**Product:** benchtop air-powered glue dispenser: a controller with a hand-held syringe

**Who and why**
- Assemblers placing adhesive, paste and flux by hand. Squeezed bottles give uneven dots and drip between them.

**Goals**
- Shots from 0.02 to 20 s, plus free flow for as long as the operator wants.
- Pressure adjustable from 0.2 to 4 bar, with a reading.
- Adjustable suction between shots, up to 40 kPa, so thin fluids don't drip. It may add at most 100 l/min of free air to the load on the shop's compressor.
- The operator starts a shot without putting the syringe down. The floor under the benches stays clear.
- An empty syringe is changed without tools in under a minute.

**Limits**
- 260 mm wide, 240 mm deep over knobs and fittings, and 70 mm high, to fit under the bench shelf.
- 2 kg complete; it moves between benches.
- The syringe reaches 0.6 m in front of the controller.
- Nothing on the syringe lets go at the highest pressure that can be set.
- No live part can be touched without using a tool.

**Must fit**
- Clean, dry shop air, 5 to 7 bar, in 6 mm tube.
- 220 V, 50 Hz, through an earthed lead with an IEC 60320 C13 connector.
- Standard 30 ml disposable barrels: bore 22.3 mm, outside 25.2 mm, two ears 39 mm across, 14 mm wide and 2.5 mm thick; Luer lock needles.

**Business**
- 4,000 a year.
- Factory cost: 70 euros at most.
- The maker builds small sheet-metal instruments. Its moulding supplier takes parts up to 180 mm long. Assembly is by hand with ordinary tools.

---

**What the brief sets**

The highest pressure, not the working pressure, loads the syringe. A stock panel regulator covers 0.1 to 5.5 bar; here a fixed stop ends its range at 4 bar, and the syringe's parts are still reckoned at 5.5 bar. At 5.5 bar the thrust in a 22.3 mm bore is 0.55 × 391 mm² = 215 N; at 4 bar it is 156 N. Parts upstream of the regulator see 7 bar.

**Design decisions**

1. **One row of controls.** The gauge bezel is 45 mm across and the regulator's ring nut 37 mm. Stacked, they need 82 mm, over the 70 mm limit. Side by side they fit a front panel 52 mm high and 224 mm wide. Only the small vacuum knob and the air outlet share a column.

2. **A folded steel case with moulded ends.** A moulded shell would be 230 mm long, beyond the supplier's 180 mm. Instead, one strip of 1 mm DC01 steel forms top strip, front, floor and rear, and a second forms the cover. Sheet of 1.5 mm would add about 0.35 kg to a 1.75 kg product and break the 2 kg limit. The ends are flame-retardant ABS, 150 mm long. They cover the cut edges and give the screws material to bite in. Their fixings are symmetrical about mid-height, so one mould serves both ends, which helps the 70 euros.

3. **Earthed metal round the mains.** Inlet, fuse, red switch and transformer sit on the left, and air parts mostly on the right. The chassis has its own earth stud; toothed washers under the cover's screws cut through the paint to earth the cover. The opening for the range switch is 9 mm high, too low for a 12 mm test finger.

4. **A valve that vents through the suction.** A three-port solenoid valve feeds the syringe during a shot and joins it to the exhaust port afterwards. Suction is piped to that port, so it reaches the syringe only between shots and needs no second valve.

5. **An air jet makes the vacuum.** An electric pump would use less air, but adds a motor unit and a larger transformer to a cost that already carries a regulator, gauge and valve. A venturi and its throttle need four small brass pieces. Its 1 mm jet passes at most 0.785 mm² × 8 bar absolute × 11.8 l/min per mm²·bar = 74 l/min of free air. The mixing bore is 2.5 mm, because the syringe's vented air also leaves through it.

6. **A needle throttle sets the suction.** A 0.75 mm pitch gives 2.25 mm of lift in three turns. A pin tapering from 1.98 to 1.75 mm meters in a 2 mm bore for two turns, then leaves it. A 90° cone behind the pin shuts on a chamfered seat. The nozzle carrying the seat is centred in the throttle body by a 10.78 mm register in a 10.8 mm bore.

7. **A simple timer.** A 555 one-shot runs for 1.1 RC. With the 250 kΩ potentiometer, 20 s needs at least 20 / (1.1 × 250,000) = 73 µF. A span of 1,000 to 1 can't be set on a single 300° scale, so four ranges are switched at the rear. The green rocker selects timed or free flow. The valve coil takes 2.5 W at 12 V, or 0.21 A. The 15 V transformer gives about 20 V after rectifying, so the voltage regulator sheds roughly 8 V × 0.21 A = 1.7 W and gets a heat sink.

8. **The button rides on the syringe.** A foot pedal would occupy the floor that must stay clear. A two-part polypropylene holder clasps the barrel and encloses a push switch and a socket. Four ribs squeeze the barrel by 0.12 mm each, so an empty one pushes out by hand and the switch stays in use.

9. **A quarter-turn air cap.** The barrel's ears invite a bayonet. Two acetal hooks share 215 N, about 108 N each. An O-ring with 2.5 mm cord works in a 2.0 mm gap, a 20% squeeze. The holder sits low enough for the hooks to turn above the trigger plug.

**Making**

- Chassis, cover, ledge: laser-cut, folded at one inner radius of 1 mm, powder coated. The ledge is spot-welded under the top strip first. It supports the cover's front edge and ties the end plates together.
- Gauge clamp: laser-cut and folded from galvanised steel.
- End plates, knobs, air cap, hose nut, holder halves: injection moulded, with draft. One knob fits both the potentiometer and the throttle needle.
- Throttle body, needle, nozzle, venturi body: turned from brass bar. The throttle body's bores are cut in one chucking, and so are the nozzle's register and seat.
- Timer board: FR4, etched, drilled and soldered. Its small parts, the range switch among them, are not drawn. Label: die-cut film.
- Bought: regulator with its stop, gauge, valve, transformer, switches, fittings, silencer, barrel, piston and needle.

**Assembly**

1. Press studs, standoffs and clinch nuts into the coated chassis; stick on the feet.
2. Fit mains inlet, fuse holder, rockers, potentiometer, gauge and outlet.
3. Build throttle and venturi aside, turn the suction port to its hose and lock it. Fit this unit, then the regulator.
4. Fit valve, air inlet, transformer, earth and mains wiring, then board, exhaust and trigger socket. The open sides and top give access.
5. Connect low-voltage wiring and hoses; test for leaks, timing and vacuum. Wind the pressure knob to its stop and check 4 bar on a test gauge; a regulator that goes past it is changed.
6. Screw on the end plates, slide in the cover from the rear and screw it down. Test insulation and earth, the cover's included. Add label and knobs.
7. Close the holder round switch and socket with three screws. Push in the barrel; fit needle, air cap, hose and lead.

**Check against the brief**

- Width 260 mm: met, 230 mm. Height 70 mm: met, 60 mm.
- Depth 240 mm: met, 212 mm from the pulled-out pressure knob to the silencer.
- Mass 2 kg: 1.75 kg as drawn, with the syringe. A complete set, with the board's small parts and the mains lead, is still to be weighed; if it is over, the lead must be shorter.
- Pressure 0.2 to 4 bar: met by the regulator's range, from 0.1 bar to its stop at 4 bar. Reading: given, but 0.2 bar is only the first mark on the 10 bar gauge. The maker must state its error there; a finer gauge is needed if that hides the mark.
- Shots of 0.02 to 20 s: to be tested, above all the shortest. Free flow: met by the manual setting.
- Suction of 40 kPa: to be tested. The estimate is 57 kPa with 3.5 bar at the nozzle.
- Air for suction, 100 l/min: met, 74 l/min at 7 bar.
- Shot started in the hand, floor clear: met.
- Syringe change in a minute: tool-free; the time and the holder's push-out force of about 30 N are to be tested.
- Reach 0.6 m: met. The hose is 0.8 m long. The trigger lead, led round the case from the rear, needs about 0.85 m and has 1.05 m.
- Nothing lets go: to be tested at 5.5 bar. The hooks see an estimated 32 MPa there. Each shot at 4 bar loads them with 23 MPa, so the test must repeat that load too; hooks that crack need thicker walls.
- No live part reachable: to be tested, above all at the fuse holder with its cap off. The case itself opens only with a screwdriver.
- Air, mains, barrel and needle connections: met by a 6 mm push-in fitting, a C14 inlet, a 21.9 mm spigot in the 22.3 mm bore, hooks about 41 mm apart inside for the 39 mm ears, and Luer lock.
- 4,000 a year: the processes suit it.
- 70 euros: not costed. The shared end plate and knob, the jet in place of a pump, and stock barrels serve it.

**Trade-offs accepted:** the jet uses air whenever its throttle is open. Venting through the 2.5 mm mixing bore slows the pressure's fall after a shot. That one stays open: a nearly empty barrel and its hose hold 0.04 l, which at 4 bar needs over 0.03 s to vent, longer than the shortest shot. If short dots run on, a check valve to open air must be added beside the venturi, and the solenoid valve, its tubes and fittings and the air cap's bore, which are about as narrow, must be widened. The acetal cap is meant for work up to 4 bar, yet a stock regulator can reach 5.5 bar and load the hooks 38% more, so they are the piece to watch. The regulator is therefore ordered with a fixed stop on its screw at 4 bar, checked against a gauge on every unit, which adds a little to the cost; the cap is still tested at 5.5 bar. The stop sits inside the bought regulator, so the model shows it only as the end of the knob's travel, after 4.4 turns instead of 6. I would not release the dispenser without it.

design.py (build123d, millimetres) builds the pieces and their assembly, and ends with product, the parts list, where each made piece names the folder of its shop programs. Its other words: bodies: what moves as one, the first standing still; joins: how the copies of a body hold; joints: a tree, each at 0 in the pose drawn; holds_by: the pair that keeps a setting, or hand, or load; stops: copies that meet at the end of a range; order: each copy with the way it comes from, and how far; show: about six seconds of the product at work; yearly: how many are made in a year; spec: the ratings, loads, sizes and flows of such a product; turn: leaves its place by turning; harnesses: wires and cables with their ends, holds and runs, cut to length. Part 1 of 2:

FILE: design.py
"""Benchtop time-pressure glue dispenser with a hand-held 30 ml syringe."""
from build123d import *


# Case: the front panel's face is y = 0
SHEET, BEND_R = 1, 1
CASE_W, CASE_D, CASE_H, FOOT_H = 224, 146, 52, 6
FLOOR, MID, TOP = FOOT_H + SHEET, FOOT_H + CASE_H / 2, FOOT_H + CASE_H
REAR, REAR_TOP = CASE_D - SHEET, TOP - SHEET - BEND_R
STRIP, SEAM = 23, 0.3
COVER_LIP, COVER_SCREWS = 12, [(-75, 50.5), (75, 50.5)]
LEDGE_W, LEDGE_LAP, LEDGE_OUT, RAMP_L, RAMP_ANGLE = 202, 12, 4.5, 3.5, 30
TIE_GAP, TIE_SPAN, TIE_SLOPE, TIE_W, TIE_SCREW_Y = 182, 219.5, 8, 6, 39  # the ledge's two tabs, cranked down for the screws' heads
END_PROUD, END_T, END_LIP, END_RIM, END_RECESS, END_PLAY = 2, 3, 1.5, 4, 1, 0.5
RIB_T, RIB_H, LUG_W, LUG_L, LUG_H, LUG_IN, LUG_PILOT = 1.4, 7, 6.8, 9, 9.2, 6, 2.3
FLOOR_SCREW_Y, REAR_SCREW_PITCH = 17, 20
LABEL_W, LABEL_D, LABEL_T, LABEL_R, LABEL_AT = 106, 50, 0.2, 3, (56, 49)
FEET = [(x, y) for x in (-92, 92) for y in (24, 122)]
DRAFT = 0.6
M3_CLEAR, M4_CLEAR, CLINCH_HOLE, STUD_HOLE, G18 = 3.4, 4.5, 4.2, 4, 9.73
M3_WASHER_T, M4_WASHER_T, RING_LUG_T = 0.4, 0.5, 0.8

# Front panel, (x, z)
POWER_AT, MODE_AT, TIME_AT = [(x, MID) for x in (-88, -66, -43)]
REGULATOR_AT, VACUUM_AT, OUTLET_AT, GAUGE_AT = (0, 30.5), (35, 42.5), (35, 19), (76, 31.5)
ROCKER_CUT, ROCKER_TILT, TAB_PITCH, ROCKER_BACK, TAB_L = (11.1, 28.1), 13, 10, 17, 8
POT_BUSH, REGULATOR_NECK, GAUGE_D, BULKHEAD_D, PANEL_PLAY = 7, 30, 40, 12, 0.5
CLOSE_PLAY, SNAP_GRIP, KEY_FLAT = 0.3, 1.2, 0.8  # for snap-in and keyed parts; the coat takes 0.14 of play and grip
POT_LUG, POT_LUG_SIZE = 7.8, (1.2, 2.8)
SCALE_R, TICK_L, TICK_W, TICKS, SCALE_SWEEP, ENGRAVED = 10.5, 1.5, 0.3, 11, 300, 0.3
TIME_SET = 60
KNOB_D, KNOB_H, KNOB_WALL, TIME_KNOB_OUT, VACUUM_KNOB_OUT = 15, 15, 1.5, 9, 13
SHAFT_D, KNURL_D, KNURL_L, KNURL_TEETH = 6, 5.6, 11, 18
KNOB_BORE, KNOB_GRIP, KNOB_SEAT = 5.5, 10, 7
GAUGE_BACK, GAUGE_STEM, GAUGE_STUDS, GAUGE_SWEEP = 23, 36, 24, 270
CLAMP_W, CLAMP_SPAN, CLAMP_H, CLAMP_T, CLAMP_HOLE = 28, 45, 26, 2, 13
BULKHEAD_BACK, BULKHEAD_OUT, COLLAR_OUT = 14, 11, 14.5
REGULATOR_SIDE, REGULATOR_PORT = 15, 28

# Rear panel (x, z) and floor (x, y)
FUSE_AT, MAINS_AT, RANGE_AT, SOCKET_AT = (-90, MID), (-58, 28), (10, 20), (34, 26)
EXHAUST_AT, AIR_AT = [(x, 37.5) for x in (16, 90)]
MAINS_CUT, RANGE_CUT, FUSE_D, SOCKET_D = (27.6, 20.1), (14, 9), 12, 7
MAINS_PINS = {"L": (-7, -2), "N": (7, -2), "E": (0, 2)}  # IEC 60320 C14
TRANSFORMER_AT, TRANSFORMER_HOLES, EARTH_AT = (-69, 76), 62, (-38, 112)
VALVE_AT, VALVE_SIZE, VALVE_PITCH, VALVE_HOLES = (76, 129), (52, 22, 22), 17, 36
BOARD_AT, BOARD_SIZE, BOARD_HOLES, BOARD_T, STANDOFF_H = (10, 110), (76, 64), (66, 54), 1.6, 8
CHIP_AT, CHIP_PITCH, CHIP_BACK, CHIP_SCREW, SINK_PINS, SINK_PIN_Y = (-19, 13), 2.54, 3.15, 17, 13, 5
TIE_MOUNTS = [(-98, 52), (-84, 104), (-34, 58)]

# Push-in fittings: height over the seat, and reach of an elbow
STRAIGHT_H, WYE_H, WYE_PITCH, ELBOW_H, MINI_H, ELBOW_L, MINI_L = 16, 26, 10, 9, 7.6, 17, 15
TUBE_D, HOSE_D, GASKET_T = 4, 6, 0.4

# Vacuum throttle and venturi, along z out of the panel
HEX, PORT_D = 16, 5
NECK_D, NECK_PITCH, NECK_OUT = 10, 0.75, 7
THROTTLE_END, THROTTLE_PORT, GUIDE_END = -31, -18.5, -3
SPINDLE_D, SPINDLE_PITCH, SPINDLE_NUT, SPINDLE_THREAD = 8, 0.75, (-4.5, -15.5), (-7.5, -16)
STEM_D, STEM_GROOVE_D, STEM_GROOVE, STOP_D = 5.95, 4.4, (1.25, 2.75), 7
LEAD_IN_D, LEAD_IN_L = 6.5, 0.5  # for the stem's O-ring
STEM_END, STOP_AT = VACUUM_KNOB_OUT + KNOB_H - KNOB_WALL, GUIDE_END - 2 * SPINDLE_PITCH
JOINT_D, JOINT_L, JOINT_DEPTH, GLAND_D, GLAND_L, RELIEF_D = 10, 7.5, 9, 10.8, 3.5, 8.4  # M10x1 with an O-ring
REGISTER_D, RING_W = GLAND_D - 0.02, 2  # the register centres the seat on the needle's guide
SEAT_D, SEAT_L, SEAT_MOUTH, RECESS_D, RECESS_L, AIRWAY_D = 2, 4, 3, 6, 3.5, 1.9
SEAT_AT = JOINT_L - RECESS_L - (SEAT_MOUTH - SEAT_D) / 2
CONE_AT = THROTTLE_END + SEAT_AT + SPINDLE_PITCH  # one turn open
# A 90 degree cone shuts on the seat's mouth; the pin ahead of it clears the bore, throttles for two turns and leaves it in the third
CONE = [(SEAT_D + 2, CONE_AT + 1), (SEAT_D - 0.02, CONE_AT - 0.01), (SEAT_D - 0.25, CONE_AT - 1.5), (SEAT_D - 1, CONE_AT - 1.8)]
NOZZLE_HEX, NOZZLE_END, JET_D, JET_L, SNOUT_D, SNOUT_TIP, SNOUT_CONE = 4, -17, 1, 6.7, 4, 1.8, 3
VENTURI_AT, VENTURI_TURN = THROTTLE_END - NOZZLE_HEX, 30  # it swivels on the nozzle until its set screw is tightened
CHAMBER_D, SWIVEL_D, SWIVEL_L, SWIVEL_PLAY = 9, 10, 8.3, 0.05
SWIVEL_BORE = [(SWIVEL_D, 0), (SWIVEL_D, -4.2), (CHAMBER_D, -5.1)]  # the O-ring passes the set screw's hole freely
SET_AT, SET_GROOVE_D, SET_GROOVE_W, SWIVEL_RING_AT, SWIVEL_RING_D = 2.6, 7.4, 3.15, 6.3, 6.6
VENTURI_L, VENTURI_PORT, SUCTION_L, MIXER_D, DIFFUSER_D, DIFFUSER_L = 31, 11, 14, 2.5, 3, 5
DRILL_POINT = 0.3  # of the diameter

# Syringe, in the operator's hand; along z from the end of the Luer collar
SYRINGE = Pos(-69, -191, 26) * Rot(Z=-19) * Rot(Y=39) * Rot(Z=135)
BARREL_D, BORE, BARREL_L, SHOULDER, CONE_TOP, MOUTH = 25.2, 22.3, 115, 9.5, 13.5, 2.5
EAR_SPAN, EAR_W, EAR_T, EAR_TURN = 39, 14, 2.5, 20
LUER_D, LUER_TIP, LUER_TAPER, LUER_THREAD, LUER_DEPTH, LUER_COLLAR = 3.95, -2.1, 0.06, 8, 7, 10  # Luer lock, ISO 80369-7
LUER_PITCH, LUER_LUGS, HUB_IN = 2.5, 7.8, 4.5
PISTON_AT, PISTON_L = 91.5, 12
PLATE_W, PLATE_L, PLATE_T, WEB_T = 27, 47.5, 3.4, 2.6
HOOK_H, HOOK_IN, HOOK_MOUTH, HOOK_R = 6, 13, 7.5, 1.1
SPIGOT_D, SPIGOT_L, GROOVE_D, GROOVE = 21.9, 11, 18.3, (-5.6, -8.8)
BOSS_D, BOSS_H, NUT_THREAD, NUT_AT, NUT_GRIP, NUT_H = 9, 11, 8, 13, 4, 10
BARB_D, BARB_ROOT, BARB_TIP, BARB_CONE, BARB_L = 5.4, 4.6, 3.9, 4, 8  # for a 6 x 4 hose
BARB_END, NUT_BORE, HOSE_PINCH = NUT_AT + NUT_GRIP + BARB_L, 6.1, 0.65
ADAPTER_AT = BARREL_L

# Switch holder, (out from the axis, along it)
HOLDER_AT = -7  # slid down the barrel until the adapter's hooks swing clear over the plug
SLEEVE, SLEEVE_BORE, SLEEVE_WALL, FIN_T, POCKET = (31.5, 87.5), 26, 1.4, 5.2, 4
GRIP_D, GRIP_ANGLES, GRIP_LEAD, GRIP_SQUEEZE = 4, (60, 120), 8, 0.12  # ribs by which the sleeve springs onto the barrel
HOLDER_SCREWS, HEAD_SEAT, HEAD_ROOM = [(17, 38), (19, 69), (-17, 49.5)], 3, 4.6
SWITCH_AT, SWITCH_SIZE, BUTTON_D, BUTTON_H, BUTTON_TRAVEL = (17, 51), (4.8, 12), 6, 5.5, 1.5
JACK_AT, JACK_SIZE, PIN_D, PLUG_L = (17.8, 80), (6, 12), 3.5, 23
WIRE_WAY, ANGLE_PLUG = 15.5, (18, 6)

CUT = Mode.SUBTRACT


def rod(d, z0, z1, mode=Mode.ADD):
    with Locations((0, 0, (z0 + z1) / 2)):
        Cylinder(d / 2, abs(z1 - z0), mode=mode)


def block(w, h, z0, z1, mode=Mode.ADD):
    with Locations((0, 0, (z0 + z1) / 2)):
        Box(w, h, abs(z1 - z0), mode=mode)


def outline(plane, *corners):
    with BuildSketch(plane) as sketch:
        Polygon(*corners, align=None)
    return sketch.sketch


def turned(*corners, mode=Mode.ADD):
    """A half section of (diameter, z) corners, revolved about Z."""
    revolve(outline(Plane.XZ, *[(d / 2, z) for d, z in corners]), Axis.Z, mode=mode)


def hexagon(flats, z0, z1, mode=Mode.ADD):
    with BuildSketch(Plane.XY.offset(z0)) as sketch:
        RegularPolygon(flats / 2, 6, major_radius=False)
    extrude(sketch.sketch, z1 - z0, mode=mode)


def splines(root, crest):
    Polygon(*[Vector((root, crest)[k % 2] / 2, 0).rotate(Axis.Z, 180 * k / KNURL_TEETH) for k in range(2 * KNURL_TEETH)], align=None)


def folded(width, *corners, sheet=SHEET, radius=BEND_R):
    """A strip across X, bent along the (y, z) corners of its middle plane."""
    with BuildSketch(Plane.YZ) as sketch:
        with BuildLine():
            FilletPolyline(*corners, radius=radius + sheet / 2)
        trace(line_width=sheet)
    extrude(sketch.sketch, width / 2, both=True)


def front(at, out=0):
    return Pos(at[0], -out, at[1]) * Rot(X=90)


def rear(at, out=0):
    return Pos(at[0], REAR + out, at[1]) * Rot(Z=180) * Rot(X=90)


def hose_barb(tip, way):
    """(diameter, z) corners from its root to its tip."""
    return [(d, tip - way * back) for d, back in ((BARB_ROOT, BARB_L), (BARB_ROOT, BARB_CONE), (BARB_D, BARB_CONE), (BARB_TIP, 0))]


def luer(z):
    return LUER_D + LUER_TAPER * (z - LUER_TIP), z


END_SCREW_X = [side * (CASE_W / 2 - LUG_IN) for side in (-1, 1)]
FLOOR_SCREWS, TIE_SCREWS = ([(x, y) for x in END_SCREW_X] for y in (FLOOR_SCREW_Y, TIE_SCREW_Y))
REAR_SCREWS = [(x, MID + side * REAR_SCREW_PITCH / 2) for x in END_SCREW_X for side in (-1, 1)]
RAMP_TOP = Vector(STRIP + LEDGE_OUT, TOP - 1.5 * SHEET)
RAMP_FOOT = RAMP_TOP + Vector(TIE_SLOPE, 0).rotate(Axis.Z, -RAMP_ANGLE)
TIE_TOP = RAMP_FOOT.Y + SHEET / 2
VALVE_SCREWS = [(VALVE_AT[0] + side * VALVE_HOLES / 2, VALVE_AT[1] + 5) for side in (-1, 1)]
STUDS = [(TRANSFORMER_AT[0] + side * TRANSFORMER_HOLES / 2, TRANSFORMER_AT[1]) for side in (-1, 1)] + [EARTH_AT]
STANDOFFS = [(BOARD_AT[0] + i * BOARD_HOLES[0] / 2, BOARD_AT[1] + j * BOARD_HOLES[1] / 2) for i in (-1, 1) for j in (-1, 1)]
FRONT_HOLES = [(at, d + PANEL_PLAY) for at, d in [(TIME_AT, POT_BUSH), (REGULATOR_AT, REGULATOR_NECK), (OUTLET_AT, BULKHEAD_D), (GAUGE_AT, GAUGE_D)]]
REAR_HOLES = [(at, d + PANEL_PLAY) for at, d in [(SOCKET_AT, SOCKET_D), (EXHAUST_AT, BULKHEAD_D), (AIR_AT, BULKHEAD_D)]]
REAR_HOLES += [(at, M3_CLEAR) for at in REAR_SCREWS] + [(at, CLINCH_HOLE) for at in COVER_SCREWS]
FLOOR_HOLES = [(at, d) for places, d in [(FLOOR_SCREWS + VALVE_SCREWS, M3_CLEAR), (STUDS, STUD_HOLE), (STANDOFFS, CLINCH_HOLE)] for at in places]
FRONT_D_HOLE, REAR_D_HOLE = (VACUUM_AT, NECK_D + CLOSE_PLAY), (FUSE_AT, FUSE_D + CLOSE_PLAY)  # flat on the right
FRONT_WINDOWS = [(POWER_AT, ROCKER_CUT), (MODE_AT, ROCKER_CUT), ((TIME_AT[0] + POT_LUG, MID), [side + CLOSE_PLAY for side in POT_LUG_SIZE])]
REAR_WINDOWS = [(MAINS_AT, MAINS_CUT), (RANGE_AT, RANGE_CUT)]


# ---- Made pieces: case

def make_chassis():
    half = SHEET / 2
    with BuildPart() as chassis:
        folded(CASE_W, (STRIP, TOP - half), (half, TOP - half), (half, FLOOR - half), (REAR - half, FLOOR - half), (REAR - half, REAR_TOP))
        for panel, holes, windows in ((front, FRONT_HOLES, FRONT_WINDOWS), (rear, REAR_HOLES, REAR_WINDOWS)):
            for at, d in holes:
                with Locations(panel(at)):
                    rod(d, -SHEET, 0, CUT)
            for at, size in windows:
                with Locations(panel(at)):
                    block(*size, -SHEET, 0, CUT)
        for panel, (at, d), right in ((front, FRONT_D_HOLE, 1), (rear, REAR_D_HOLE, -1)):
            with BuildSketch(panel(at)):
                Circle(d / 2)
                with Locations((right * (d - KEY_FLAT), 0)):
                    Rectangle(d, d, mode=CUT)
            extrude(amount=SHEET, both=True, mode=CUT)
        for at, d in FLOOR_HOLES:
            with Locations(at):
                rod(d, FOOT_H, FLOOR, CUT)
        with BuildSketch(front(TIME_AT)):  # time scale
            with BuildLine():
                CenterArc((0, 0), SCALE_R, 90 - SCALE_SWEEP / 2, SCALE_SWEEP)
            trace(line_width=TICK_W)
            with PolarLocations(SCALE_R + TICK_L / 2, TICKS, 90 - SCALE_SWEEP / 2, SCALE_SWEEP, endpoint=True):
                Rectangle(TICK_L, TICK_W)
        extrude(amount=ENGRAVED, dir=(0, 1, 0), mode=CUT)
    return chassis.part


def make_cover():
    half = SHEET / 2
    with BuildPart() as cover:
        folded(CASE_W - END_PLAY, (STRIP + SEAM, TOP - half), (REAR + half, TOP - half), (REAR + half, TOP - COVER_LIP))
        with Locations([rear(at) for at in COVER_SCREWS]):
            rod(M3_CLEAR, 0, SHEET, CUT)
    return cover.part


def make_cover_ledge():  # carries the cover's front edge, which rides up its ramp, and ties the end plates together
    with BuildPart() as ledge:
        folded(LEDGE_W, (STRIP - LEDGE_LAP, RAMP_TOP.Y), RAMP_TOP, RAMP_FOOT, (TIE_SCREW_Y + TIE_W / 2, RAMP_FOOT.Y))
        with Locations((0, TIE_SCREW_Y)):
            block(TIE_SPAN, TIE_W, TIE_TOP - SHEET, TIE_TOP)
        with Locations(Pos(0, RAMP_TOP.X, RAMP_TOP.Y) * Rot(X=-90 - RAMP_ANGLE)):
            block(TIE_GAP, STRIP, RAMP_L, STRIP, CUT)
        with Locations(TIE_SCREWS):
            rod(M3_CLEAR, MID, TOP, CUT)
    return ledge.part


# An end plate fits either end, so its lugs for floor and ledge come in pairs; none lies in the cover's way
LUGS = {way: [Pos(y - CASE_D / 2, side * reach) * Rot(X=-side * 90) * Rot(Z=90 - side * 90)
              for y, reach in ((FLOOR_SCREW_Y, MID - FLOOR), (TIE_SCREW_Y, TIE_TOP - SHEET - MID))] for way, side in (("-Y", -1), ("+Y", 1))}
LUGS["+X"] = [Pos(CASE_D / 2 - 2 * SHEET, side * REAR_SCREW_PITCH / 2) * Rot(Z=-90) * Rot(X=-90) for side in (-1, 1)]


def lug_core():
    """Pilot hole, room for the screw's head and a pocket against sink; z out of the lug's face, y away from the web."""
    with BuildPart() as core:
        with Locations((0, LUG_IN)):
            rod(LUG_PILOT, -LUG_L, 0)
        with BuildSketch(), Locations((0, LUG_IN)):
            Rectangle(LUG_W, 2 * (LUG_IN - END_LIP) - 0.8)
        extrude(amount=LUG_L, taper=-DRAFT)
        with BuildSketch(), Locations((0, END_LIP + 1.15)):
            Rectangle(LUG_W - 2 * RIB_T, 1.5)
        extrude(amount=-LUG_L, taper=DRAFT)
    return core.part


def make_end_plate():
    length, height, lugs = CASE_D + 2 * END_PROUD, CASE_H + 2 * END_PROUD, sum(LUGS.values(), [])
    core = lug_core()
    with BuildPart() as plate:
        with BuildSketch():
            RectangleRounded(length, height, 0.6)
        extrude(amount=END_T, taper=DRAFT)
        with BuildSketch(Plane.XY.offset(END_T)):
            RectangleRounded(length - 2 * END_RIM, height - 2 * END_RIM, 1.5)
        extrude(amount=-END_RECESS, taper=10, mode=CUT)
        with BuildSketch() as ring:  # rib under the sheet
            with Locations((-SHEET / 2, 0)):
                RectangleRounded(REAR - 2 * (SHEET + END_PLAY), CASE_H - 2 * (SHEET + END_PLAY), 2.5)
        extrude(amount=-RIB_H, taper=DRAFT)
        with BuildSketch():  # it runs round the ledge's screw
            offset(ring.sketch, -RIB_T)
            with Locations((TIE_SCREW_Y - CASE_D / 2, 0)), GridLocations(0, CASE_H, 1, 2):
                Rectangle(LUG_W + 2 * RIB_T + 0.4, 2 * (TOP - TIE_TOP + SHEET + RIB_T), mode=CUT)
        extrude(amount=-RIB_H, taper=-DRAFT, mode=CUT)
        with BuildSketch():  # lip over the sheet's edge, open at the rear for the cover
            RectangleRounded(length, height, 0.6)
            with Locations((END_PROUD, 0)):
                RectangleRounded(length + 2 * END_PLAY, CASE_H + 2 * END_PLAY, 1.5, mode=CUT)
        extrude(amount=-END_LIP)
        with BuildSketch(), Locations([lug * Pos(Z=-LUG_L / 2) * Rot(X=90) for lug in lugs]):
            Rectangle(LUG_W, LUG_L)
        extrude(amount=-LUG_H, taper=DRAFT)
        chamfer(plate.edges().group_by(Axis.Z)[0], 0.8)
        with Locations(lugs):
            add(core, mode=CUT)
    return plate.part


def make_label():
    with BuildPart() as label:
        with BuildSketch():
            RectangleRounded(LABEL_W, LABEL_D, LABEL_R)
        extrude(amount=LABEL_T)
    return label.part


def make_knob():
    roof = KNOB_H - KNOB_WALL
    mouth = roof - KNOB_GRIP
    with BuildPart() as knob:
        turned((0, 0), (KNOB_D, 0), (KNOB_D - 0.1, 3), (KNOB_D - 0.5, 3.2), (KNOB_D - 1, KNOB_H), (0, KNOB_H))
        fillet(knob.edges().sort_by(Axis.Z)[-1], 0.6)
        turned((0, 0), (12, 0), (11.2, roof - 0.5), (10.2, roof), (0, roof), mode=CUT)
        turned((0, roof), (SHAFT_D + 2.5, roof), (SHAFT_D + 2.2, mouth), (0, mouth))
        for z, draft in ((roof, 0), (mouth, 0.26)):
            with BuildSketch(Plane.XY.offset(z)):
                splines(KNOB_BORE + draft, SHAFT_D - 0.05 + draft)
        loft(ruled=True, mode=CUT)
        turned((0, mouth), (SHAFT_D + 0.4, mouth), (KNOB_BORE, roof - KNOB_SEAT), (0, roof - KNOB_SEAT), mode=CUT)
        with Locations((0, KNOB_D / 2)):  # index notch
            block(0.8, 0.5, 0, 3.2, CUT)
    return knob.part


def make_gauge_clamp():  # its lock nuts are run up only until the gauge is snug
    y, z = (CLAMP_SPAN - CLAMP_T) / 2, CLAMP_T / 2 - CLAMP_H
    with BuildPart() as clamp:
        folded(CLAMP_W, (-y, 0), (-y, z), (y, z), (y, 0), sheet=CLAMP_T, radius=CLAMP_T)
        rod(CLAMP_HOLE, -CLAMP_H, 0, CUT)
        with GridLocations(0, GAUGE_STUDS, 1, 2):
            rod(M4_CLEAR, -CLAMP_H, 0, CUT)
    return clamp.part


def make_timer_board():
    with BuildPart() as board:
        with BuildSketch():
            Rectangle(*BOARD_SIZE)
            with GridLocations(*BOARD_HOLES, 2, 2):
                Circle(1.6, mode=CUT)
            with Locations(CHIP_AT):
                with GridLocations(CHIP_PITCH, 0, 3, 1):
                    Circle(0.55, mode=CUT)
                with Locations((0, SINK_PIN_Y)), GridLocations(SINK_PINS, 0, 2, 1):
                    Circle(0.6, mode=CUT)
        extrude(amount=BOARD_T)
    return board.part


# ---- Made pieces: suck-back

def make_throttle_body():
    core, room = SPINDLE_D - SPINDLE_PITCH, JOINT_D - 1
    with BuildPart() as body:
        hexagon(HEX, THROTTLE_END, -SHEET)
        rod(NECK_D, -SHEET, NECK_OUT)
        chamfer(body.edges().sort_by(Axis.Z)[-1], 0.5)
        for d, z in ((SHAFT_D, NECK_OUT), (core, GUIDE_END), (SPINDLE_D, SPINDLE_NUT[0]), (room, SPINDLE_NUT[1]),
                     (JOINT_D, THROTTLE_END + JOINT_DEPTH), (GLAND_D, THROTTLE_END + GLAND_L)):
            rod(d, THROTTLE_END, z, CUT)
        turned((0, GUIDE_END), (LEAD_IN_D, GUIDE_END), (SHAFT_D, GUIDE_END + LEAD_IN_L), (0, GUIDE_END + LEAD_IN_L), mode=CUT)
        with Locations(Pos(Z=THROTTLE_PORT) * Rot(X=-90)):  # M5 supply port
            rod(PORT_D, 0, HEX / 2, CUT)
        with Locations((0, NECK_D - KEY_FLAT)):
            block(NECK_D, NECK_D, -SHEET, NECK_OUT, CUT)
    return body.part


def make_throttle_needle():
    start, end = SPINDLE_THREAD
    with BuildPart() as needle:
        turned((0, STEM_END), (KNURL_D - 1, STEM_END), (KNURL_D, STEM_END - 0.5), (KNURL_D, STEM_END - KNURL_L), (STEM_D, STEM_END - KNURL_L - 0.5),
               (STEM_D, STOP_AT), (STOP_D, STOP_AT), (STOP_D, start + 0.5), (SPINDLE_D, start), (SPINDLE_D, end + 0.5), (STOP_D, end),
               (CONE[0][0], end), *CONE, (0, CONE[-1][1]))
        rod(SHAFT_D, *STEM_GROOVE, CUT)
        rod(STEM_GROOVE_D, *STEM_GROOVE)
    return needle.part


# Behind the nozzle's hexagon: its outline, and the grooves (diameter, middle, width) for O-ring and set screw
NOZZLE_TAIL = [(SWIVEL_D - SWIVEL_PLAY, -NOZZLE_HEX), (SWIVEL_D - SWIVEL_PLAY, -NOZZLE_HEX - SET_AT), (CHAMBER_D - SWIVEL_PLAY, -NOZZLE_HEX - SET_AT),
               (CHAMBER_D - SWIVEL_PLAY, -NOZZLE_HEX - SWIVEL_L), (SNOUT_D, -NOZZLE_HEX - SWIVEL_L), (SNOUT_D, NOZZLE_END + SNOUT_CONE), (SNOUT_TIP, NOZZLE_END)]
NOZZLE_GROOVES = [(SWIVEL_RING_D, -NOZZLE_HEX - SWIVEL_RING_AT, RING_W), (SET_GROOVE_D, -NOZZLE_HEX - SET_AT, SET_GROOVE_W)]


def make_venturi_nozzle():
    register, floor, bottom = GLAND_L - RING_W, JOINT_L - RECESS_L, NOZZLE_END + JET_L
    with BuildPart() as nozzle:
        turned((0, JOINT_L), (JOINT_D - 1.4, JOINT_L), (JOINT_D, JOINT_L - 0.7), (JOINT_D, GLAND_L), (RELIEF_D, GLAND_L), (RELIEF_D, register),
               (REGISTER_D, register), (REGISTER_D, 0), *NOZZLE_TAIL, (0, NOZZLE_END))
        hexagon(HEX, -NOZZLE_HEX, 0)
        for d, z, width in NOZZLE_GROOVES:
            rod(HEX, z - width / 2, z + width / 2, CUT)
            rod(d, z - width / 2, z + width / 2)
        turned((0, JOINT_L), (RECESS_D, JOINT_L), (RECESS_D, floor), (SEAT_MOUTH, floor), (SEAT_D, SEAT_AT), (SEAT_D, floor - SEAT_L),
               (AIRWAY_D, floor - SEAT_L), (AIRWAY_D, bottom), (0, bottom - DRILL_POINT * AIRWAY_D), mode=CUT)
        rod(JET_D, NOZZLE_END, bottom, CUT)
    return nozzle.part


def make_venturi_body():  # its mixing bore is wider than the valve, as the syringe vents through it
    with BuildPart() as body:
        hexagon(HEX, BARB_L - VENTURI_L, 0)
        turned((0, BARB_L - VENTURI_L), *hose_barb(-VENTURI_L, -1), (0, -VENTURI_L))
        turned((0, 0), *SWIVEL_BORE, (CHAMBER_D, -SUCTION_L), (0, -SUCTION_L - DRILL_POINT * CHAMBER_D), mode=CUT)
        turned((0, 0), (MIXER_D, 0), (MIXER_D, DIFFUSER_L - VENTURI_L), (DIFFUSER_D, -VENTURI_L), (0, -VENTURI_L), mode=CUT)
        for d, z in ((PORT_D, -VENTURI_PORT), (3, -SET_AT)):  # M5 suction port, M3 set screw
            with Locations(Pos(Z=z) * Rot(X=-90)):
                rod(d, 0, HEX / 2, CUT)
    return body.part


# ---- Made pieces: syringe

ADAPTER_BORE = [(0, -SPIGOT_L), (14, -SPIGOT_L), (13.6, 0), (4.4, 0), (4, BOSS_H - 1), (2.7, BOSS_H), (2.4, BARB_END), (0, BARB_END)]


def ear_pocket():
    """The room that an ear swings into from +X, up to its stop; rounded where the hook's wall meets floor and roof."""
    stop, tip, root, mouth = EAR_W / 2 + HOOK_R - 0.1, EAR_SPAN / 2 + HOOK_R - 0.2, SPIGOT_D / 2 + 0.2, PLATE_W / 2
    with BuildPart() as pocket:
        with BuildSketch():
            Polygon((-stop, root + 0.2), (mouth, root), (mouth, tip + 0.15), (-stop, tip - 0.1), align=None)
            fillet(vertices().group_by(Axis.X)[0].sort_by(Axis.Y)[-1], stop)
        extrude(amount=HOOK_H, both=True)
        extrude(outline(Plane.XZ, (-mouth, -EAR_T + 0.05), (mouth, -EAR_T - 0.2), (mouth, 0.3), (-mouth, 0.05)), PLATE_L, both=True, mode=Mode.INTERSECT)
        fillet(pocket.edges().filter_by(Axis.Z, reverse=True).filter_by(lambda e: e.center().Y > root + 0.3 and e.center().X < mouth - 1), HOOK_R)
    return pocket.part


def make_adapter():
    end, low = PLATE_L / 2, -HOOK_H
    pocket = ear_pocket()
    with BuildPart() as web:
        extrude(outline(Plane.YZ, (end + 1, low), (end + 1, PLATE_T - 1), (end - 2, PLATE_T + 3), (BOSS_D / 2 - 1, BOSS_H - 0.8), (BOSS_D / 2 - 1, 1),
                        (end - 1.5, 1), (end - 1.5, low)), WEB_T / 2, both=True)
        fillet(web.edges().filter_by(Axis.X).filter_by_position(Axis.Z, 2, BOSS_H - 1), 2)
        fillet(web.edges().filter_by(Axis.X, reverse=True).filter_by(lambda e: e.center().Y > end or e.center().Z > 2 and e.center().Y > BOSS_D), 0.8)
    with BuildPart() as adapter:
        extrude(outline(Plane.YZ, (-end - 1, PLATE_T), (-end - 1, low), (-HOOK_IN, low), (-HOOK_IN, 0), (HOOK_IN, 0), (HOOK_IN, low),
                        (end + 1, low), (end + 1, PLATE_T)), PLATE_W / 2 + 1, both=True, taper=DRAFT)
        with BuildSketch():  # oval plate, squared off at the hooks
            Ellipse(PLATE_W / 2, end - 1)
            Polygon(*[(side * x, side * y) for side in (1, -1) for x, y in ((HOOK_MOUTH, end - 0.1), (0, end), (-HOOK_MOUTH, end - 2))], align=None)
            fillet(vertices().filter_by(lambda v: abs(v.Y) > end - 2.5 and abs(v.X) > 1), 1)
        extrude(amount=HOOK_H, both=True, mode=Mode.INTERSECT)
        with PolarLocations(0, 2):
            add(pocket, mode=CUT)
            with Locations((HOOK_MOUTH + end / 2, end)):
                block(end, end, low, -1, CUT)
            add(web.part)
        turned((0, -SPIGOT_L), (SPIGOT_D - 0.8, -SPIGOT_L), (SPIGOT_D, 0.8 - SPIGOT_L), (SPIGOT_D, GROOVE[1]), (GROOVE_D, GROOVE[1]),
               (GROOVE_D, GROOVE[0]), (SPIGOT_D, GROOVE[0]), (SPIGOT_D, 1), (BOSS_D, 1), (BOSS_D, BOSS_H - 0.6), (BOSS_D - 1.2, BOSS_H),
               (6, BOSS_H), (6, NUT_AT - 0.6), (NUT_THREAD, NUT_AT), (NUT_THREAD, NUT_AT + NUT_GRIP), *hose_barb(BARB_END, 1), (0, BARB_END))
        turned(*ADAPTER_BORE, mode=CUT)
    return adapter.part


def make_hose_nut():
    crest, pinch = BARB_END - BARB_CONE - NUT_AT, BARB_D + 2 * HOSE_PINCH
    cone = BARB_CONE * (pinch - NUT_BORE) / (BARB_D - BARB_TIP)
    with BuildPart() as nut:
        turned((0, 0), (10.2, 0), (9.6, NUT_H), (0, NUT_H))
        with BuildSketch():
            with PolarLocations(4.8, 6):
                Rectangle(1.6, 1.8)
        extrude(amount=NUT_H - 2, taper=1)
        rod(NUT_THREAD, 0, NUT_GRIP + 1.5, CUT)
        turned((0, 0), (pinch + 0.6, 0), (pinch + 0.4, crest - 0.5), (pinch, crest), (NUT_BORE, crest + cone), (NUT_BORE, NUT_H), (0, NUT_H),
               mode=CUT)  # its cone wedges the hose onto the barb's
    return nut.part


def holder_outside():
    """Lies on the split, z = 0, with the barrel along Y."""
    start, end = SLEEVE
    with BuildPart() as outside:
        with Locations(Rot(X=-90)):
            rod(SLEEVE_BORE + 2 * SLEEVE_WALL, start, end)
        extrude(outline(Plane.XY, (-BARREL_D, start), (BARREL_D, start), (BARREL_D, end), (-BARREL_D, end)), BARREL_D, taper=1, mode=Mode.INTERSECT)
        with BuildSketch():  # switch and jack housings, and the lug opposite
            Polygon((0, 33), (21.5, 33), (21.5, 61), (18, 61.5), (18, 63.5), (23, 64), (23, end), (0, end), align=None)
            corners = vertices().filter_by_position(Axis.X, 20, 24).sort_by(Axis.Y)
            fillet(corners[0::2], 3.5)
            fillet(vertices().filter_by(lambda v: v.X > 20 and round(v.Y, 1) in (61, end)), 1.5)
            with Locations((HOLDER_SCREWS[2][0] / 2, HOLDER_SCREWS[2][1])):
                SlotCenterToCenter(-HOLDER_SCREWS[2][0], 8)
        extrude(amount=FIN_T, taper=1)
    return outside.part


def holder_bore():
    (start, end), nose = SLEEVE, GRIP_D - 1.4
    with BuildPart() as rib:
        turned((0, start), (nose, start), (GRIP_D, start + GRIP_LEAD), (GRIP_D, end - GRIP_LEAD), (nose, end), (0, end))
    with BuildPart() as bore:
        rod(SLEEVE_BORE, 0, BARREL_L)
        with Locations([Rot(Z=-angle) * Pos((BARREL_D + GRIP_D) / 2 - GRIP_SQUEEZE) for angle in GRIP_ANGLES]):
            add(rib.part, mode=CUT)
    return Rot(X=-90) * bore.part


def holder_half():
    root = BARREL_D / 2
    with BuildPart() as half:
        add(holder_outside())
        add(holder_bore(), mode=CUT)
        for at, (w, length) in ((SWITCH_AT, SWITCH_SIZE), (JACK_AT, JACK_SIZE)):
            with BuildSketch():
                with Locations(at):
                    Rectangle(w + 0.3, length + 0.3)
            extrude(amount=POCKET + 0.05, taper=1, mode=CUT)
            with Locations(at):  # window
                block(w - 1, length - 0.6, 0, FIN_T, CUT)
        with Locations((WIRE_WAY, (SWITCH_AT[1] + JACK_AT[1]) / 2)):
            block(2, JACK_AT[1] - SWITCH_AT[1] - 11, 0, 2.4, CUT)
        with Locations(Pos(SWITCH_AT) * Rot(Y=90)):
            rod(BUTTON_D + 0.6, 0, root, CUT)
        with Locations(Pos(JACK_AT) * Rot(X=-90)):
            rod(5.4, 0, root, CUT)
    return half.part


def make_holder_front():
    with BuildPart() as holder:
        add(holder_half().mirror(Plane.XY))
        with Locations(HOLDER_SCREWS):
            rod(2.4, -FIN_T, 0, CUT)
            rod(HEAD_ROOM, -FIN_T, -HEAD_SEAT, CUT)
    return holder.part


def make_holder_back():
    with BuildPart() as holder:
        add(holder_half())
        with Locations(HOLDER_SCREWS):
            Cone(0.9, 0.84, FIN_T, align=(Align.CENTER, Align.CENTER, Align.MIN), mode=CUT)
    return holder.part


# ---- Bought units: z points out of the panel or the seat

def barbs(span, width):
    """Two sprung barbs that catch behind the coated panel."""
    for side in (1, -1):
        y = side * span / 2
        extrude(outline(Plane.YZ, (y - side * 0.3, -SNAP_GRIP), (y + side * 0.7, -SNAP_GRIP), (y - side * 0.3, -7)), width / 2, both=True)


def make_rocker_switch():
    with BuildPart() as switch:
        block(13.5, 30.5, 0, 2)
        chamfer(switch.edges().group_by(Axis.Z)[-1], 0.8)
        block(ROCKER_CUT[0] - PANEL_PLAY, ROCKER_CUT[1] - PANEL_PLAY, -ROCKER_BACK, 0)
        barbs(ROCKER_CUT[1], 6)
        block(8, 21.4, -5, 2, CUT)
        with GridLocations(0, TAB_PITCH, 1, 3):
            block(4.8, 0.8, -ROCKER_BACK - TAB_L, -ROCKER_BACK)
    return switch.part


def make_rocker():
    with BuildPart() as rocker:
        with BuildSketch(Plane.YZ):
            Polygon((-11, -2.7), (11, -2.7), (11, 5.2), (0, 4), (-11, 5.2), align=None)
            Circle(10.5, mode=Mode.INTERSECT)
        extrude(amount=3.9, both=True)
    return rocker.part


def make_potentiometer():
    with BuildPart() as pot:
        rod(17, -10, -SHEET)
        rod(POT_BUSH, -SHEET, 6)
        rod(SHAFT_D, -4, 6, CUT)
        with Locations((POT_LUG, 0)):
            block(*POT_LUG_SIZE, -SHEET, 0.5)
        with Locations((0, -9)):
            block(15, 8, -5, -3)
        with Locations((0, -11.5)), GridLocations(5, 0, 3, 1):
            block(2, 0.5, -11, -5)
    return pot.part


def make_pot_shaft():
    end = TIME_KNOB_OUT + KNOB_H - KNOB_WALL
    with BuildPart() as shaft:
        rod(STEM_D, -4, end - KNURL_L)
        with BuildSketch(Plane.XY.offset(end)):
            splines(KNURL_D, SHAFT_D)
        extrude(amount=-KNURL_L)
    return shaft.part


def make_regulator():
    with BuildPart() as regulator:
        turned((0, -16), (38, -16), (38, -SHEET), (REGULATOR_NECK, -SHEET), (REGULATOR_NECK, 11), (28, 12), (20, 12), (20, 36), (0, 36))
        block(2 * REGULATOR_SIDE, 2 * REGULATOR_SIDE, -40, -16)
        with Locations([Pos(Z=-REGULATOR_PORT) * Rot(Y=turn) for turn in (90, -90)]):  # G1/8 ports
            rod(G18, REGULATOR_SIDE - 8.5, REGULATOR_SIDE, CUT)
    return regulator.part


def make_regulator_knob():
    with BuildPart() as knob:
        turned((20.1, 12), (26.5, 12), (26.5, 14), (25, 42), (21, 42), (20.5, 41.2), (10, 41.2), (9.5, 41.6), (0, 41.6), (0, 36), (20.1, 36))
        fillet(knob.edges().group_by(Axis.Z)[-1].sort_by(SortBy.LENGTH)[-1], 1.5)
        with PolarLocations(14.4, 8):  # flutes
            rod(4, 17, 40, CUT)
    return knob.part


def make_ring_nut():
    with BuildPart() as nut:
        turned((REGULATOR_NECK, 0), (37, 0), (37, 7), (34.5, 8), (34, 9), (REGULATOR_NECK, 9))
        with PolarLocations(18.7, 48):  # knurl
            rod(1.2, 0, 8, CUT)
    return nut.part


def make_gauge():
    with BuildPart() as gauge:
        rod(45, 0, 6)
        fillet(gauge.edges().sort_by(Axis.Z)[-1], 2)
        rod(GAUGE_D, -GAUGE_BACK, 0)
        turned((0, 0), (36, 0), (36, 4), (38, 4), (38, 5), (35.5, 5), (37, 6), (0, 6), mode=CUT)
        rod(12, -GAUGE_STEM, -GAUGE_BACK)
        rod(PORT_D, -GAUGE_STEM, 6 - GAUGE_STEM, CUT)  # M5 port
        with GridLocations(0, GAUGE_STUDS, 1, 2):
            rod(4, -GAUGE_BACK - 10, -GAUGE_BACK)
    return gauge.part


def make_gauge_dial():
    with BuildPart() as dial:
        rod(36, 0, 1)
        rod(1.55, 0, 1, CUT)
        for count, length in ((51, 1.5), (11, 3)):
            with PolarLocations(16.5 - length / 2, count, 90 - GAUGE_SWEEP / 2, GAUGE_SWEEP, endpoint=True):
                block(length, TICK_W, 1 - ENGRAVED, 1, CUT)
        with Locations(Rot(Z=GAUGE_SWEEP / 2) * Pos(-1, 11)):  # rest pin
            rod(1.2, 1, 2.6)
    return dial.part


def make_gauge_pointer():
    with BuildPart() as pointer:
        extrude(outline(Plane.XY.offset(1.8), (-1, -7), (1, -7), (0.25, 15), (-0.25, 15)), 0.4)
        rod(4, 1, 2.8)
        rod(1.5, 0, 1)
    return pointer.part


def make_ring(bore, d, height):
    with BuildPart() as ring:
        rod(d, 0, height)
        if bore:
            rod(bore, 0, height, CUT)
    return ring.part


def make_bulkhead():
    with BuildPart() as fitting:
        hexagon(14, -BULKHEAD_BACK, -SHEET)
        rod(BULKHEAD_D, -SHEET, BULKHEAD_OUT)
        rod(G18, -BULKHEAD_BACK, 8.5 - BULKHEAD_BACK, CUT)
        for d, z in ((4, -BULKHEAD_BACK), (HOSE_D, COLLAR_OUT - 16), (8, 6)):  # push-in 6
            rod(d, z, BULKHEAD_OUT, CUT)
    return fitting.part


def make_release_collar():
    with BuildPart() as collar:
        rod(12, COLLAR_OUT - 2, COLLAR_OUT)
        fillet(collar.edges().sort_by(Axis.Z)[-1], 0.6)
        rod(8, 6, COLLAR_OUT)
        rod(HOSE_D, 6, COLLAR_OUT, CUT)
    return collar.part


def make_silencer():
    with BuildPart() as silencer:
        rod(G18, -6, 0)
        hexagon(13, 0, 4)
        turned((0, 4), (11, 4), (9.5, 9), (0, 9))  # porous
        rod(5.5, -6, 7, CUT)
    return silencer.part


def make_straight(thread, length, flats):
    with BuildPart() as fitting:
        rod(thread, -length, 0)
        hexagon(flats, 0, 5)
        rod(8, 5, STRAIGHT_H)
        hexagon(2.5, -length, 2, CUT)  # for a key through the tube's socket
        rod(TUBE_D, 2, STRAIGHT_H, CUT)
    return fitting.part


def make_elbow(thread, length, flats, height, reach):
    with BuildPart() as fitting:
        rod(thread, -length, 0)
        hexagon(flats, 0, 3.5)
        rod(7.6, 3.5, height + 3)
        with Locations(Pos(Z=height) * Rot(Y=90)):
            rod(8, -4, reach)
            rod(TUBE_D, reach - 14, reach, CUT)
            rod(2.6, -1.5, reach, CUT)
        rod(2.5, -length, height, CUT)
    return fitting.part


def make_wye():
    with BuildPart() as fitting:
        rod(G18, -6, 0)
        hexagon(12, 0, 5)
        with BuildSketch(Plane.XY.offset(5)):
            SlotCenterToCenter(WYE_PITCH, 9)
        extrude(amount=WYE_H - 5)
        rod(3, -6, 9, CUT)
        block(WYE_PITCH + 3, 3.2, 7, 10, CUT)
        with GridLocations(WYE_PITCH, 0, 2, 1):
            rod(2.5, 9, WYE_H, CUT)
            rod(TUBE_D, WYE_H - 14, WYE_H, CUT)
    return fitting.part


VALVE_PORTS = {name: Pos(k * VALVE_PITCH, -VALVE_SIZE[1] / 2, VALVE_SIZE[2] / 2) * Rot(X=90) for k, name in enumerate("APR", -1)}


def make_valve():
    with BuildPart() as valve:
        block(*VALVE_SIZE[:2], 0, VALVE_SIZE[2])
        with Locations(*VALVE_PORTS.values()):  # G1/8 ports
            rod(G18, -8.5, 0, CUT)
        with Locations((0, 5)), GridLocations(VALVE_HOLES, 0, 2, 1):
            rod(3, 0, 7, CUT)
    return valve.part


def make_valve_coil():
    with BuildPart() as coil:
        block(22, 22, 0, 22)
        fillet(coil.edges().filter_by(Axis.Z), 3)
        hexagon(10, 22, 25)
    return coil.part


def make_transformer():
    with BuildPart() as transformer:  # EI48 core in a strap frame
        block(50, 18, 0, 42)
        block(TRANSFORMER_HOLES + 8, 18, 0, 1)
        with BuildSketch(Plane.XY.offset(9)):
            RectangleRounded(31, 34, 5)
        extrude(amount=24)
        with GridLocations(TRANSFORMER_HOLES, 0, 2, 1):
            rod(M4_CLEAR, 0, 1, CUT)
    return transformer.part


def make_mains_inlet():
    with BuildPart() as inlet:
        block(31, 24, 0, 3)
        block(MAINS_CUT[0] - PANEL_PLAY, MAINS_CUT[1] - PANEL_PLAY, -16, 0)
        barbs(MAINS_CUT[1], 10)
        extrude(outline(Plane.XY.offset(3), (-12.2, -8.2), (12.2, -8.2), (12.2, 3.5), (7.5, 8.2), (-7.5, 8.2), (-12.2, 3.5)), -17, mode=CUT)
        with Locations(*MAINS_PINS.values()):
            block(2, 4, -14, -2)
            block(0.8, 4.8, -16 - TAB_L, -16)
        with Locations(MAINS_PINS["E"]):  # earth meets first
            block(2, 4, -2, 1)
    return inlet.part


def make_fuse_holder():
    with BuildPart() as holder:
        turned((0, 9), (12, 9), (12.5, 3), (15, 3), (15, 0), (FUSE_D, 0), (FUSE_D, -10), (10, -10), (10, -24), (0, -24))
        with Locations((KEY_FLAT - FUSE_D, 0)):
            block(FUSE_D, FUSE_D, -10, 0, CUT)
        with Locations((0, 0), (0, 4.4)):
            block(3, 0.5, -29, -24)
    return holder.part


def make_trigger_socket():
    with BuildPart() as socket:
        rod(SOCKET_D, -SHEET, 4)
        rod(10, -13, -SHEET)
        rod(PIN_D, -10, 4, CUT)
        with GridLocations(5, 0, 2, 1):
            block(0.5, 2, -17, -13)
    return socket.part


def make_plug():
    with BuildPart() as plug:
        turned((0, -9.5), (PIN_D, -9.5), (PIN_D, 0), (8, 0), (7.6, 16), (6.4, 17.5), (5.6, PLUG_L), (0, PLUG_L))
        for z in (18.5, 20.5, 22.5):  # strain relief
            turned((5, z), (8, z), (8, z + 0.7), (5, z + 0.7), mode=CUT)
    return plug.part


def make_angle_plug():
    with BuildPart() as plug:
        rod(PIN_D, -9.5, 0)
        rod(8, 0, 2 * ANGLE_PLUG[1])
        with Locations(Pos(Z=ANGLE_PLUG[1]) * Rot(Y=90)):
            rod(6, 0, ANGLE_PLUG[0])
    return plug.part


def make_finger_switch():
    with BuildPart() as switch:
        block(*SWITCH_SIZE, -POCKET, POCKET)
        with Locations(Rot(Y=90)):
            rod(BUTTON_D + 0.1, -BUTTON_TRAVEL, SWITCH_SIZE[0], CUT)
        with Locations([(WIRE_WAY - SWITCH_AT[0], 7, z) for z in (-1.1, 1.1)]):
            Box(0.4, 2, 0.8)
    return switch.part


def make_jack():
    with BuildPart() as jack:
        block(*JACK_SIZE, -POCKET, POCKET)
        with Locations(Rot(X=-90)):
            rod(5, 0, SLEEVE[1] - JACK_AT[1])
            rod(PIN_D, -3, SLEEVE[1] - JACK_AT[1], CUT)
        with Locations([(WIRE_WAY - JACK_AT[0], -7, z) for z in (-1.1, 1.1)]):
            Box(0.4, 2, 0.8)
    return jack.part


def make_barrel():
    with BuildPart() as barrel:
        turned((MOUTH, LUER_TIP), luer(LUER_TIP), luer(LUER_DEPTH), (LUER_THREAD, LUER_DEPTH), (LUER_THREAD, 0), (LUER_COLLAR, 0),
               (LUER_COLLAR + 0.4, SHOULDER), (BARREL_D, CONE_TOP - 1.2), (BARREL_D, BARREL_L), (BORE + 1, BARREL_L), (BORE, BARREL_L - 1.5),
               (BORE, CONE_TOP), (MOUTH, SHOULDER))
        fillet(barrel.edges().filter_by(GeomType.CIRCLE).filter_by_position(Axis.Z, SHOULDER + 1, CONE_TOP - 1), 1.2)
        with BuildSketch(Plane.XY.offset(BARREL_L)):  # bayonet ears
            SlotOverall(EAR_SPAN, EAR_W, rotation=90)
            Circle((BORE + 1) / 2, mode=CUT)
        extrude(amount=-EAR_T)
    return barrel.part


def make_piston():
    nose, waist = SHOULDER - CONE_TOP, BORE - 0.5
    with BuildPart() as piston:  # a cup with a wiping lip at each end
        turned((0, nose), (MOUTH, nose), (BORE, 0), (BORE, 1.5), (waist, 3), (waist, PISTON_L - 3), (BORE, PISTON_L - 1.5), (BORE, PISTON_L),
               (waist - 1.8, PISTON_L), (waist - 2, 0.8), (MOUTH, nose + 1.2), (0, nose + 1.2))
    return piston.part


def make_needle_hub():
    with BuildPart() as hub:
        turned((0, HUB_IN), (6, HUB_IN), (5.2, -6.5), (3, -7.5), (2.4, -13.5), (0, -13.5))
        with BuildSketch(Plane.XY.offset(HUB_IN)):  # two lugs, by which the thread draws the taper tight
            Circle(LUER_LUGS / 2)
            Rectangle(LUER_THREAD, 2.8, mode=Mode.INTERSECT)
        extrude(amount=-1)
        with PolarLocations(1.4, 4):
            block(1.8, 0.7, -12.5, -6.5)
        turned((0, HUB_IN), luer(HUB_IN), luer(-5), (0.9, -6), (0.9, -13.5), (0, -13.5), mode=CUT)
    return hub.part


def make_voltage_regulator():
    with BuildPart() as chip:  # TO-220
        with Locations((0, CHIP_BACK - 2.2)):
            block(10, 4.4, 4, 13)
        with Locations((0, CHIP_BACK - 0.65)):
            block(10, 1.3, 13, 20)
        with GridLocations(CHIP_PITCH, 0, 3, 1):
            block(0.8, 0.5, -3, 4)
        with Locations(Pos(Z=CHIP_SCREW) * Rot(X=-90)):
            rod(3.6, 0, CHIP_BACK, CUT)
    return chip.part


def make_heat_sink():
    with BuildPart() as sink:
        with BuildSketch():
            with Locations((0, CHIP_BACK + 1.5)):
                Rectangle(19, 3)
            with Locations((0, CHIP_BACK + 7)), GridLocations(3.6, 0, 6, 1):
                Rectangle(1, 14)
        extrude(amount=25)
        with Locations((0, SINK_PIN_Y)), GridLocations(SINK_PINS, 0, 2, 1):
            rod(1.1, -3, 0)
        with Locations(Pos(Z=CHIP_SCREW) * Rot(X=-90)):
            rod(3, 0, CHIP_BACK + 7, CUT)
    return sink.part


def make_tie_mount():
    with BuildPart() as mount:
        block(12, 12, 0, 1)
        block(6, 6, 1, 4)
        block(6, 3.2, 1, 2.6, CUT)
    return mount.part


# ---- Standard parts

def make_screw(d, length, head, height, point):
    with BuildPart() as screw:
        rod(head, 0, height)
        fillet(screw.edges().sort_by(Axis.Z)[-1], height / 2)
        turned((0, 0), (d, 0), (d, point - length), (max(d - 2 * point, d / 5), -length), (0, -length))
        with PolarLocations(0, 2, angular_range=180):
            block(head / 2, d / 4, height / 2, height, CUT)
    return screw.part


def make_set_screw():
    with BuildPart() as screw:
        turned((0, 0), (3, 0), (3, -4.65), (2.3, -5), (0, -5))
        hexagon(1.5, -2, 0, CUT)
    return screw.part


def make_nut(d, flats, height):
    with BuildPart() as nut:
        hexagon(flats, 0, height)
        turned((d, 0), (flats, 0), (1.2 * flats, 0.05 * flats), (1.2 * flats, height - 0.05 * flats), (flats, height), (d, height), mode=Mode.INTERSECT)
    return nut.part


def make_lock_nut():
    with BuildPart() as nut:
        add(make_nut(4, 7, 3.2))
        turned((4, 3.2), (6.6, 3.2), (5.6, 5), (4, 5))
    return nut.part

def make_clinch_nut():
    with BuildPart() as nut:
        turned((3, -0.9), (CLINCH_HOLE, -0.9), (CLINCH_HOLE, 0), (6.3, 0), (6.3, 1.5), (3, 1.5))
    return nut.part


def make_foot():
    with BuildPart() as foot:
        turned((0, 0), (12, 0), (10, -FOOT_H), (0, -FOOT_H))
    return foot.part


def make_o_ring(bore, cord):
    with BuildPart() as ring:
        Torus((bore + cord) / 2, cord / 2)
    return ring.part


# ---- Places

VALVE = Pos(*VALVE_AT, FLOOR)
COIL = VALVE * Pos(-14, 0, VALVE_SIZE[2])
TRANSFORMER = Pos(*TRANSFORMER_AT, FLOOR)
BOARD = Pos(*BOARD_AT, FOOT_H + STANDOFF_H)
CHIP = BOARD * Pos(*CHIP_AT, BOARD_T)
TIME = front(TIME_AT) * Rot(Z=-TIME_SET)
REGULATOR_IN = front(REGULATOR_AT, -REGULATOR_PORT) * Rot(Z=180) * Rot(Y=90) * Pos(Z=REGULATOR_SIDE)
REGULATOR_OUT = front(REGULATOR_AT, -REGULATOR_PORT) * Rot(Y=90) * Pos(Z=REGULATOR_SIDE)
THROTTLE = front(VACUUM_AT) * Rot(Z=-90)
THROTTLE_IN = front(VACUUM_AT, THROTTLE_PORT) * Rot(Y=90) * Pos(Z=HEX / 2 + GASKET_T)
VENTURI = front(VACUUM_AT, VENTURI_AT) * Rot(Z=-VENTURI_TURN)
SUCTION = VENTURI * Pos(HEX / 2 + GASKET_T, 0, -VENTURI_PORT) * Rot(Y=90)
SUPPLY = rear(AIR_AT, -BULKHEAD_BACK) * Rot(Y=180)
OUTLET = front(OUTLET_AT, -BULKHEAD_BACK) * Rot(Y=180)
GAUGE_IN = front(GAUGE_AT, -GAUGE_STEM - GASKET_T) * Rot(Y=180)
BARREL = SYRINGE * Rot(Z=EAR_TURN)
ADAPTER = BARREL * Pos(Z=ADAPTER_AT)
HOLDER = SYRINGE * Pos(Z=HOLDER_AT) * Rot(X=90)
PLUG, REAR_PLUG = SYRINGE * Pos(JACK_AT[0], 0, HOLDER_AT + SLEEVE[1]), rear(SOCKET_AT, 4) * Rot(Z=195)
EXHAUST = rear(EXHAUST_AT, -SHEET) * Rot(Y=180)
BULKHEADS = [front(OUTLET_AT), rear(AIR_AT), EXHAUST]

if __name__ == "__main__":
    end_plate, knob, switch, rocker = make_end_plate(), make_knob(), make_rocker_switch(), make_rocker()
    bulkhead, collar, wye = make_bulkhead(), make_release_collar(), make_wye()
    straight, elbow, mini_elbow = make_straight(G18, 6, 12), make_elbow(G18, 6, 12, ELBOW_H, ELBOW_L), make_elbow(PORT_D, 4, 8, MINI_H, MINI_L)
    screw, case_screw, holder_screw = make_screw(3, 6, 5.6, 2.4, 0.35), make_screw(2.9, 9.5, 5.5, 2.4, 2.3), make_screw(2.2, 8, 4.2, 1.8, 1.8)
    nut, bush_nut, bulkhead_nut = make_nut(4, 7, 3.2), make_nut(POT_BUSH, 10, 2), make_nut(BULKHEAD_D, 14, 3)
    foot, stud, standoff, clinch_nut = make_foot(), make_ring(0, 4, 8), make_ring(3, CLINCH_HOLE, STANDOFF_H), make_clinch_nut()
    screw_washer, stud_washer = make_ring(3.2, 6, M3_WASHER_T), make_ring(4.3, 8, M4_WASHER_T)
    assembly = Compound(children=[
        make_chassis(),  # Chassis-1
        make_cover_ledge(),  # Cover ledge-1
        make_cover(),  # Cover-1
        *[Plane((side * CASE_W / 2, CASE_D / 2, MID), (0, 1, 0), (side, 0, 0)).location * end_plate for side in (-1, 1)],  # End plate
        Pos(*LABEL_AT, TOP) * make_label(),  # Label-1
        *[Pos(*at, FOOT_H) * foot for at in FEET],  # Foot
        *[Pos(*at, FOOT_H) * stud for at in STUDS[:2]],  # Stud
        Pos(*EARTH_AT, FOOT_H) * stud,  # Earth stud-1
        *[Pos(*at, FOOT_H) * standoff for at in STANDOFFS],  # Standoff
        *[rear(at, -SHEET) * Rot(X=180) * clinch_nut for at in COVER_SCREWS],  # Clinch nut
        *[rear(at, SHEET) * screw_washer for at in COVER_SCREWS],  # Cover washer
        *[rear(at, SHEET + M3_WASHER_T) * screw for at in COVER_SCREWS],  # Cover screw
        *[Pos(*at, FOOT_H) * Rot(X=180) * case_screw for at in FLOOR_SCREWS],  # Case screw
        *[rear(at) * case_screw for at in REAR_SCREWS],  # Case screw
        *[Pos(*at, TIE_TOP) * case_screw for at in TIE_SCREWS],  # Case screw
        front(POWER_AT) * switch,  # Power switch-1
        front(POWER_AT) * Rot(X=ROCKER_TILT) * rocker,  # Power rocker-1
        front(MODE_AT) * switch,  # Mode switch-1
        front(MODE_AT) * Rot(X=ROCKER_TILT) * rocker,  # Mode rocker-1
        front(TIME_AT) * make_potentiometer(),  # Potentiometer-1
        TIME * make_pot_shaft(),  # Pot shaft-1
        front(TIME_AT) * make_ring(POT_BUSH + 0.2, 12, 0.5),  # Pot washer-1
        front(TIME_AT, 0.5) * bush_nut,  # Bush nut-1
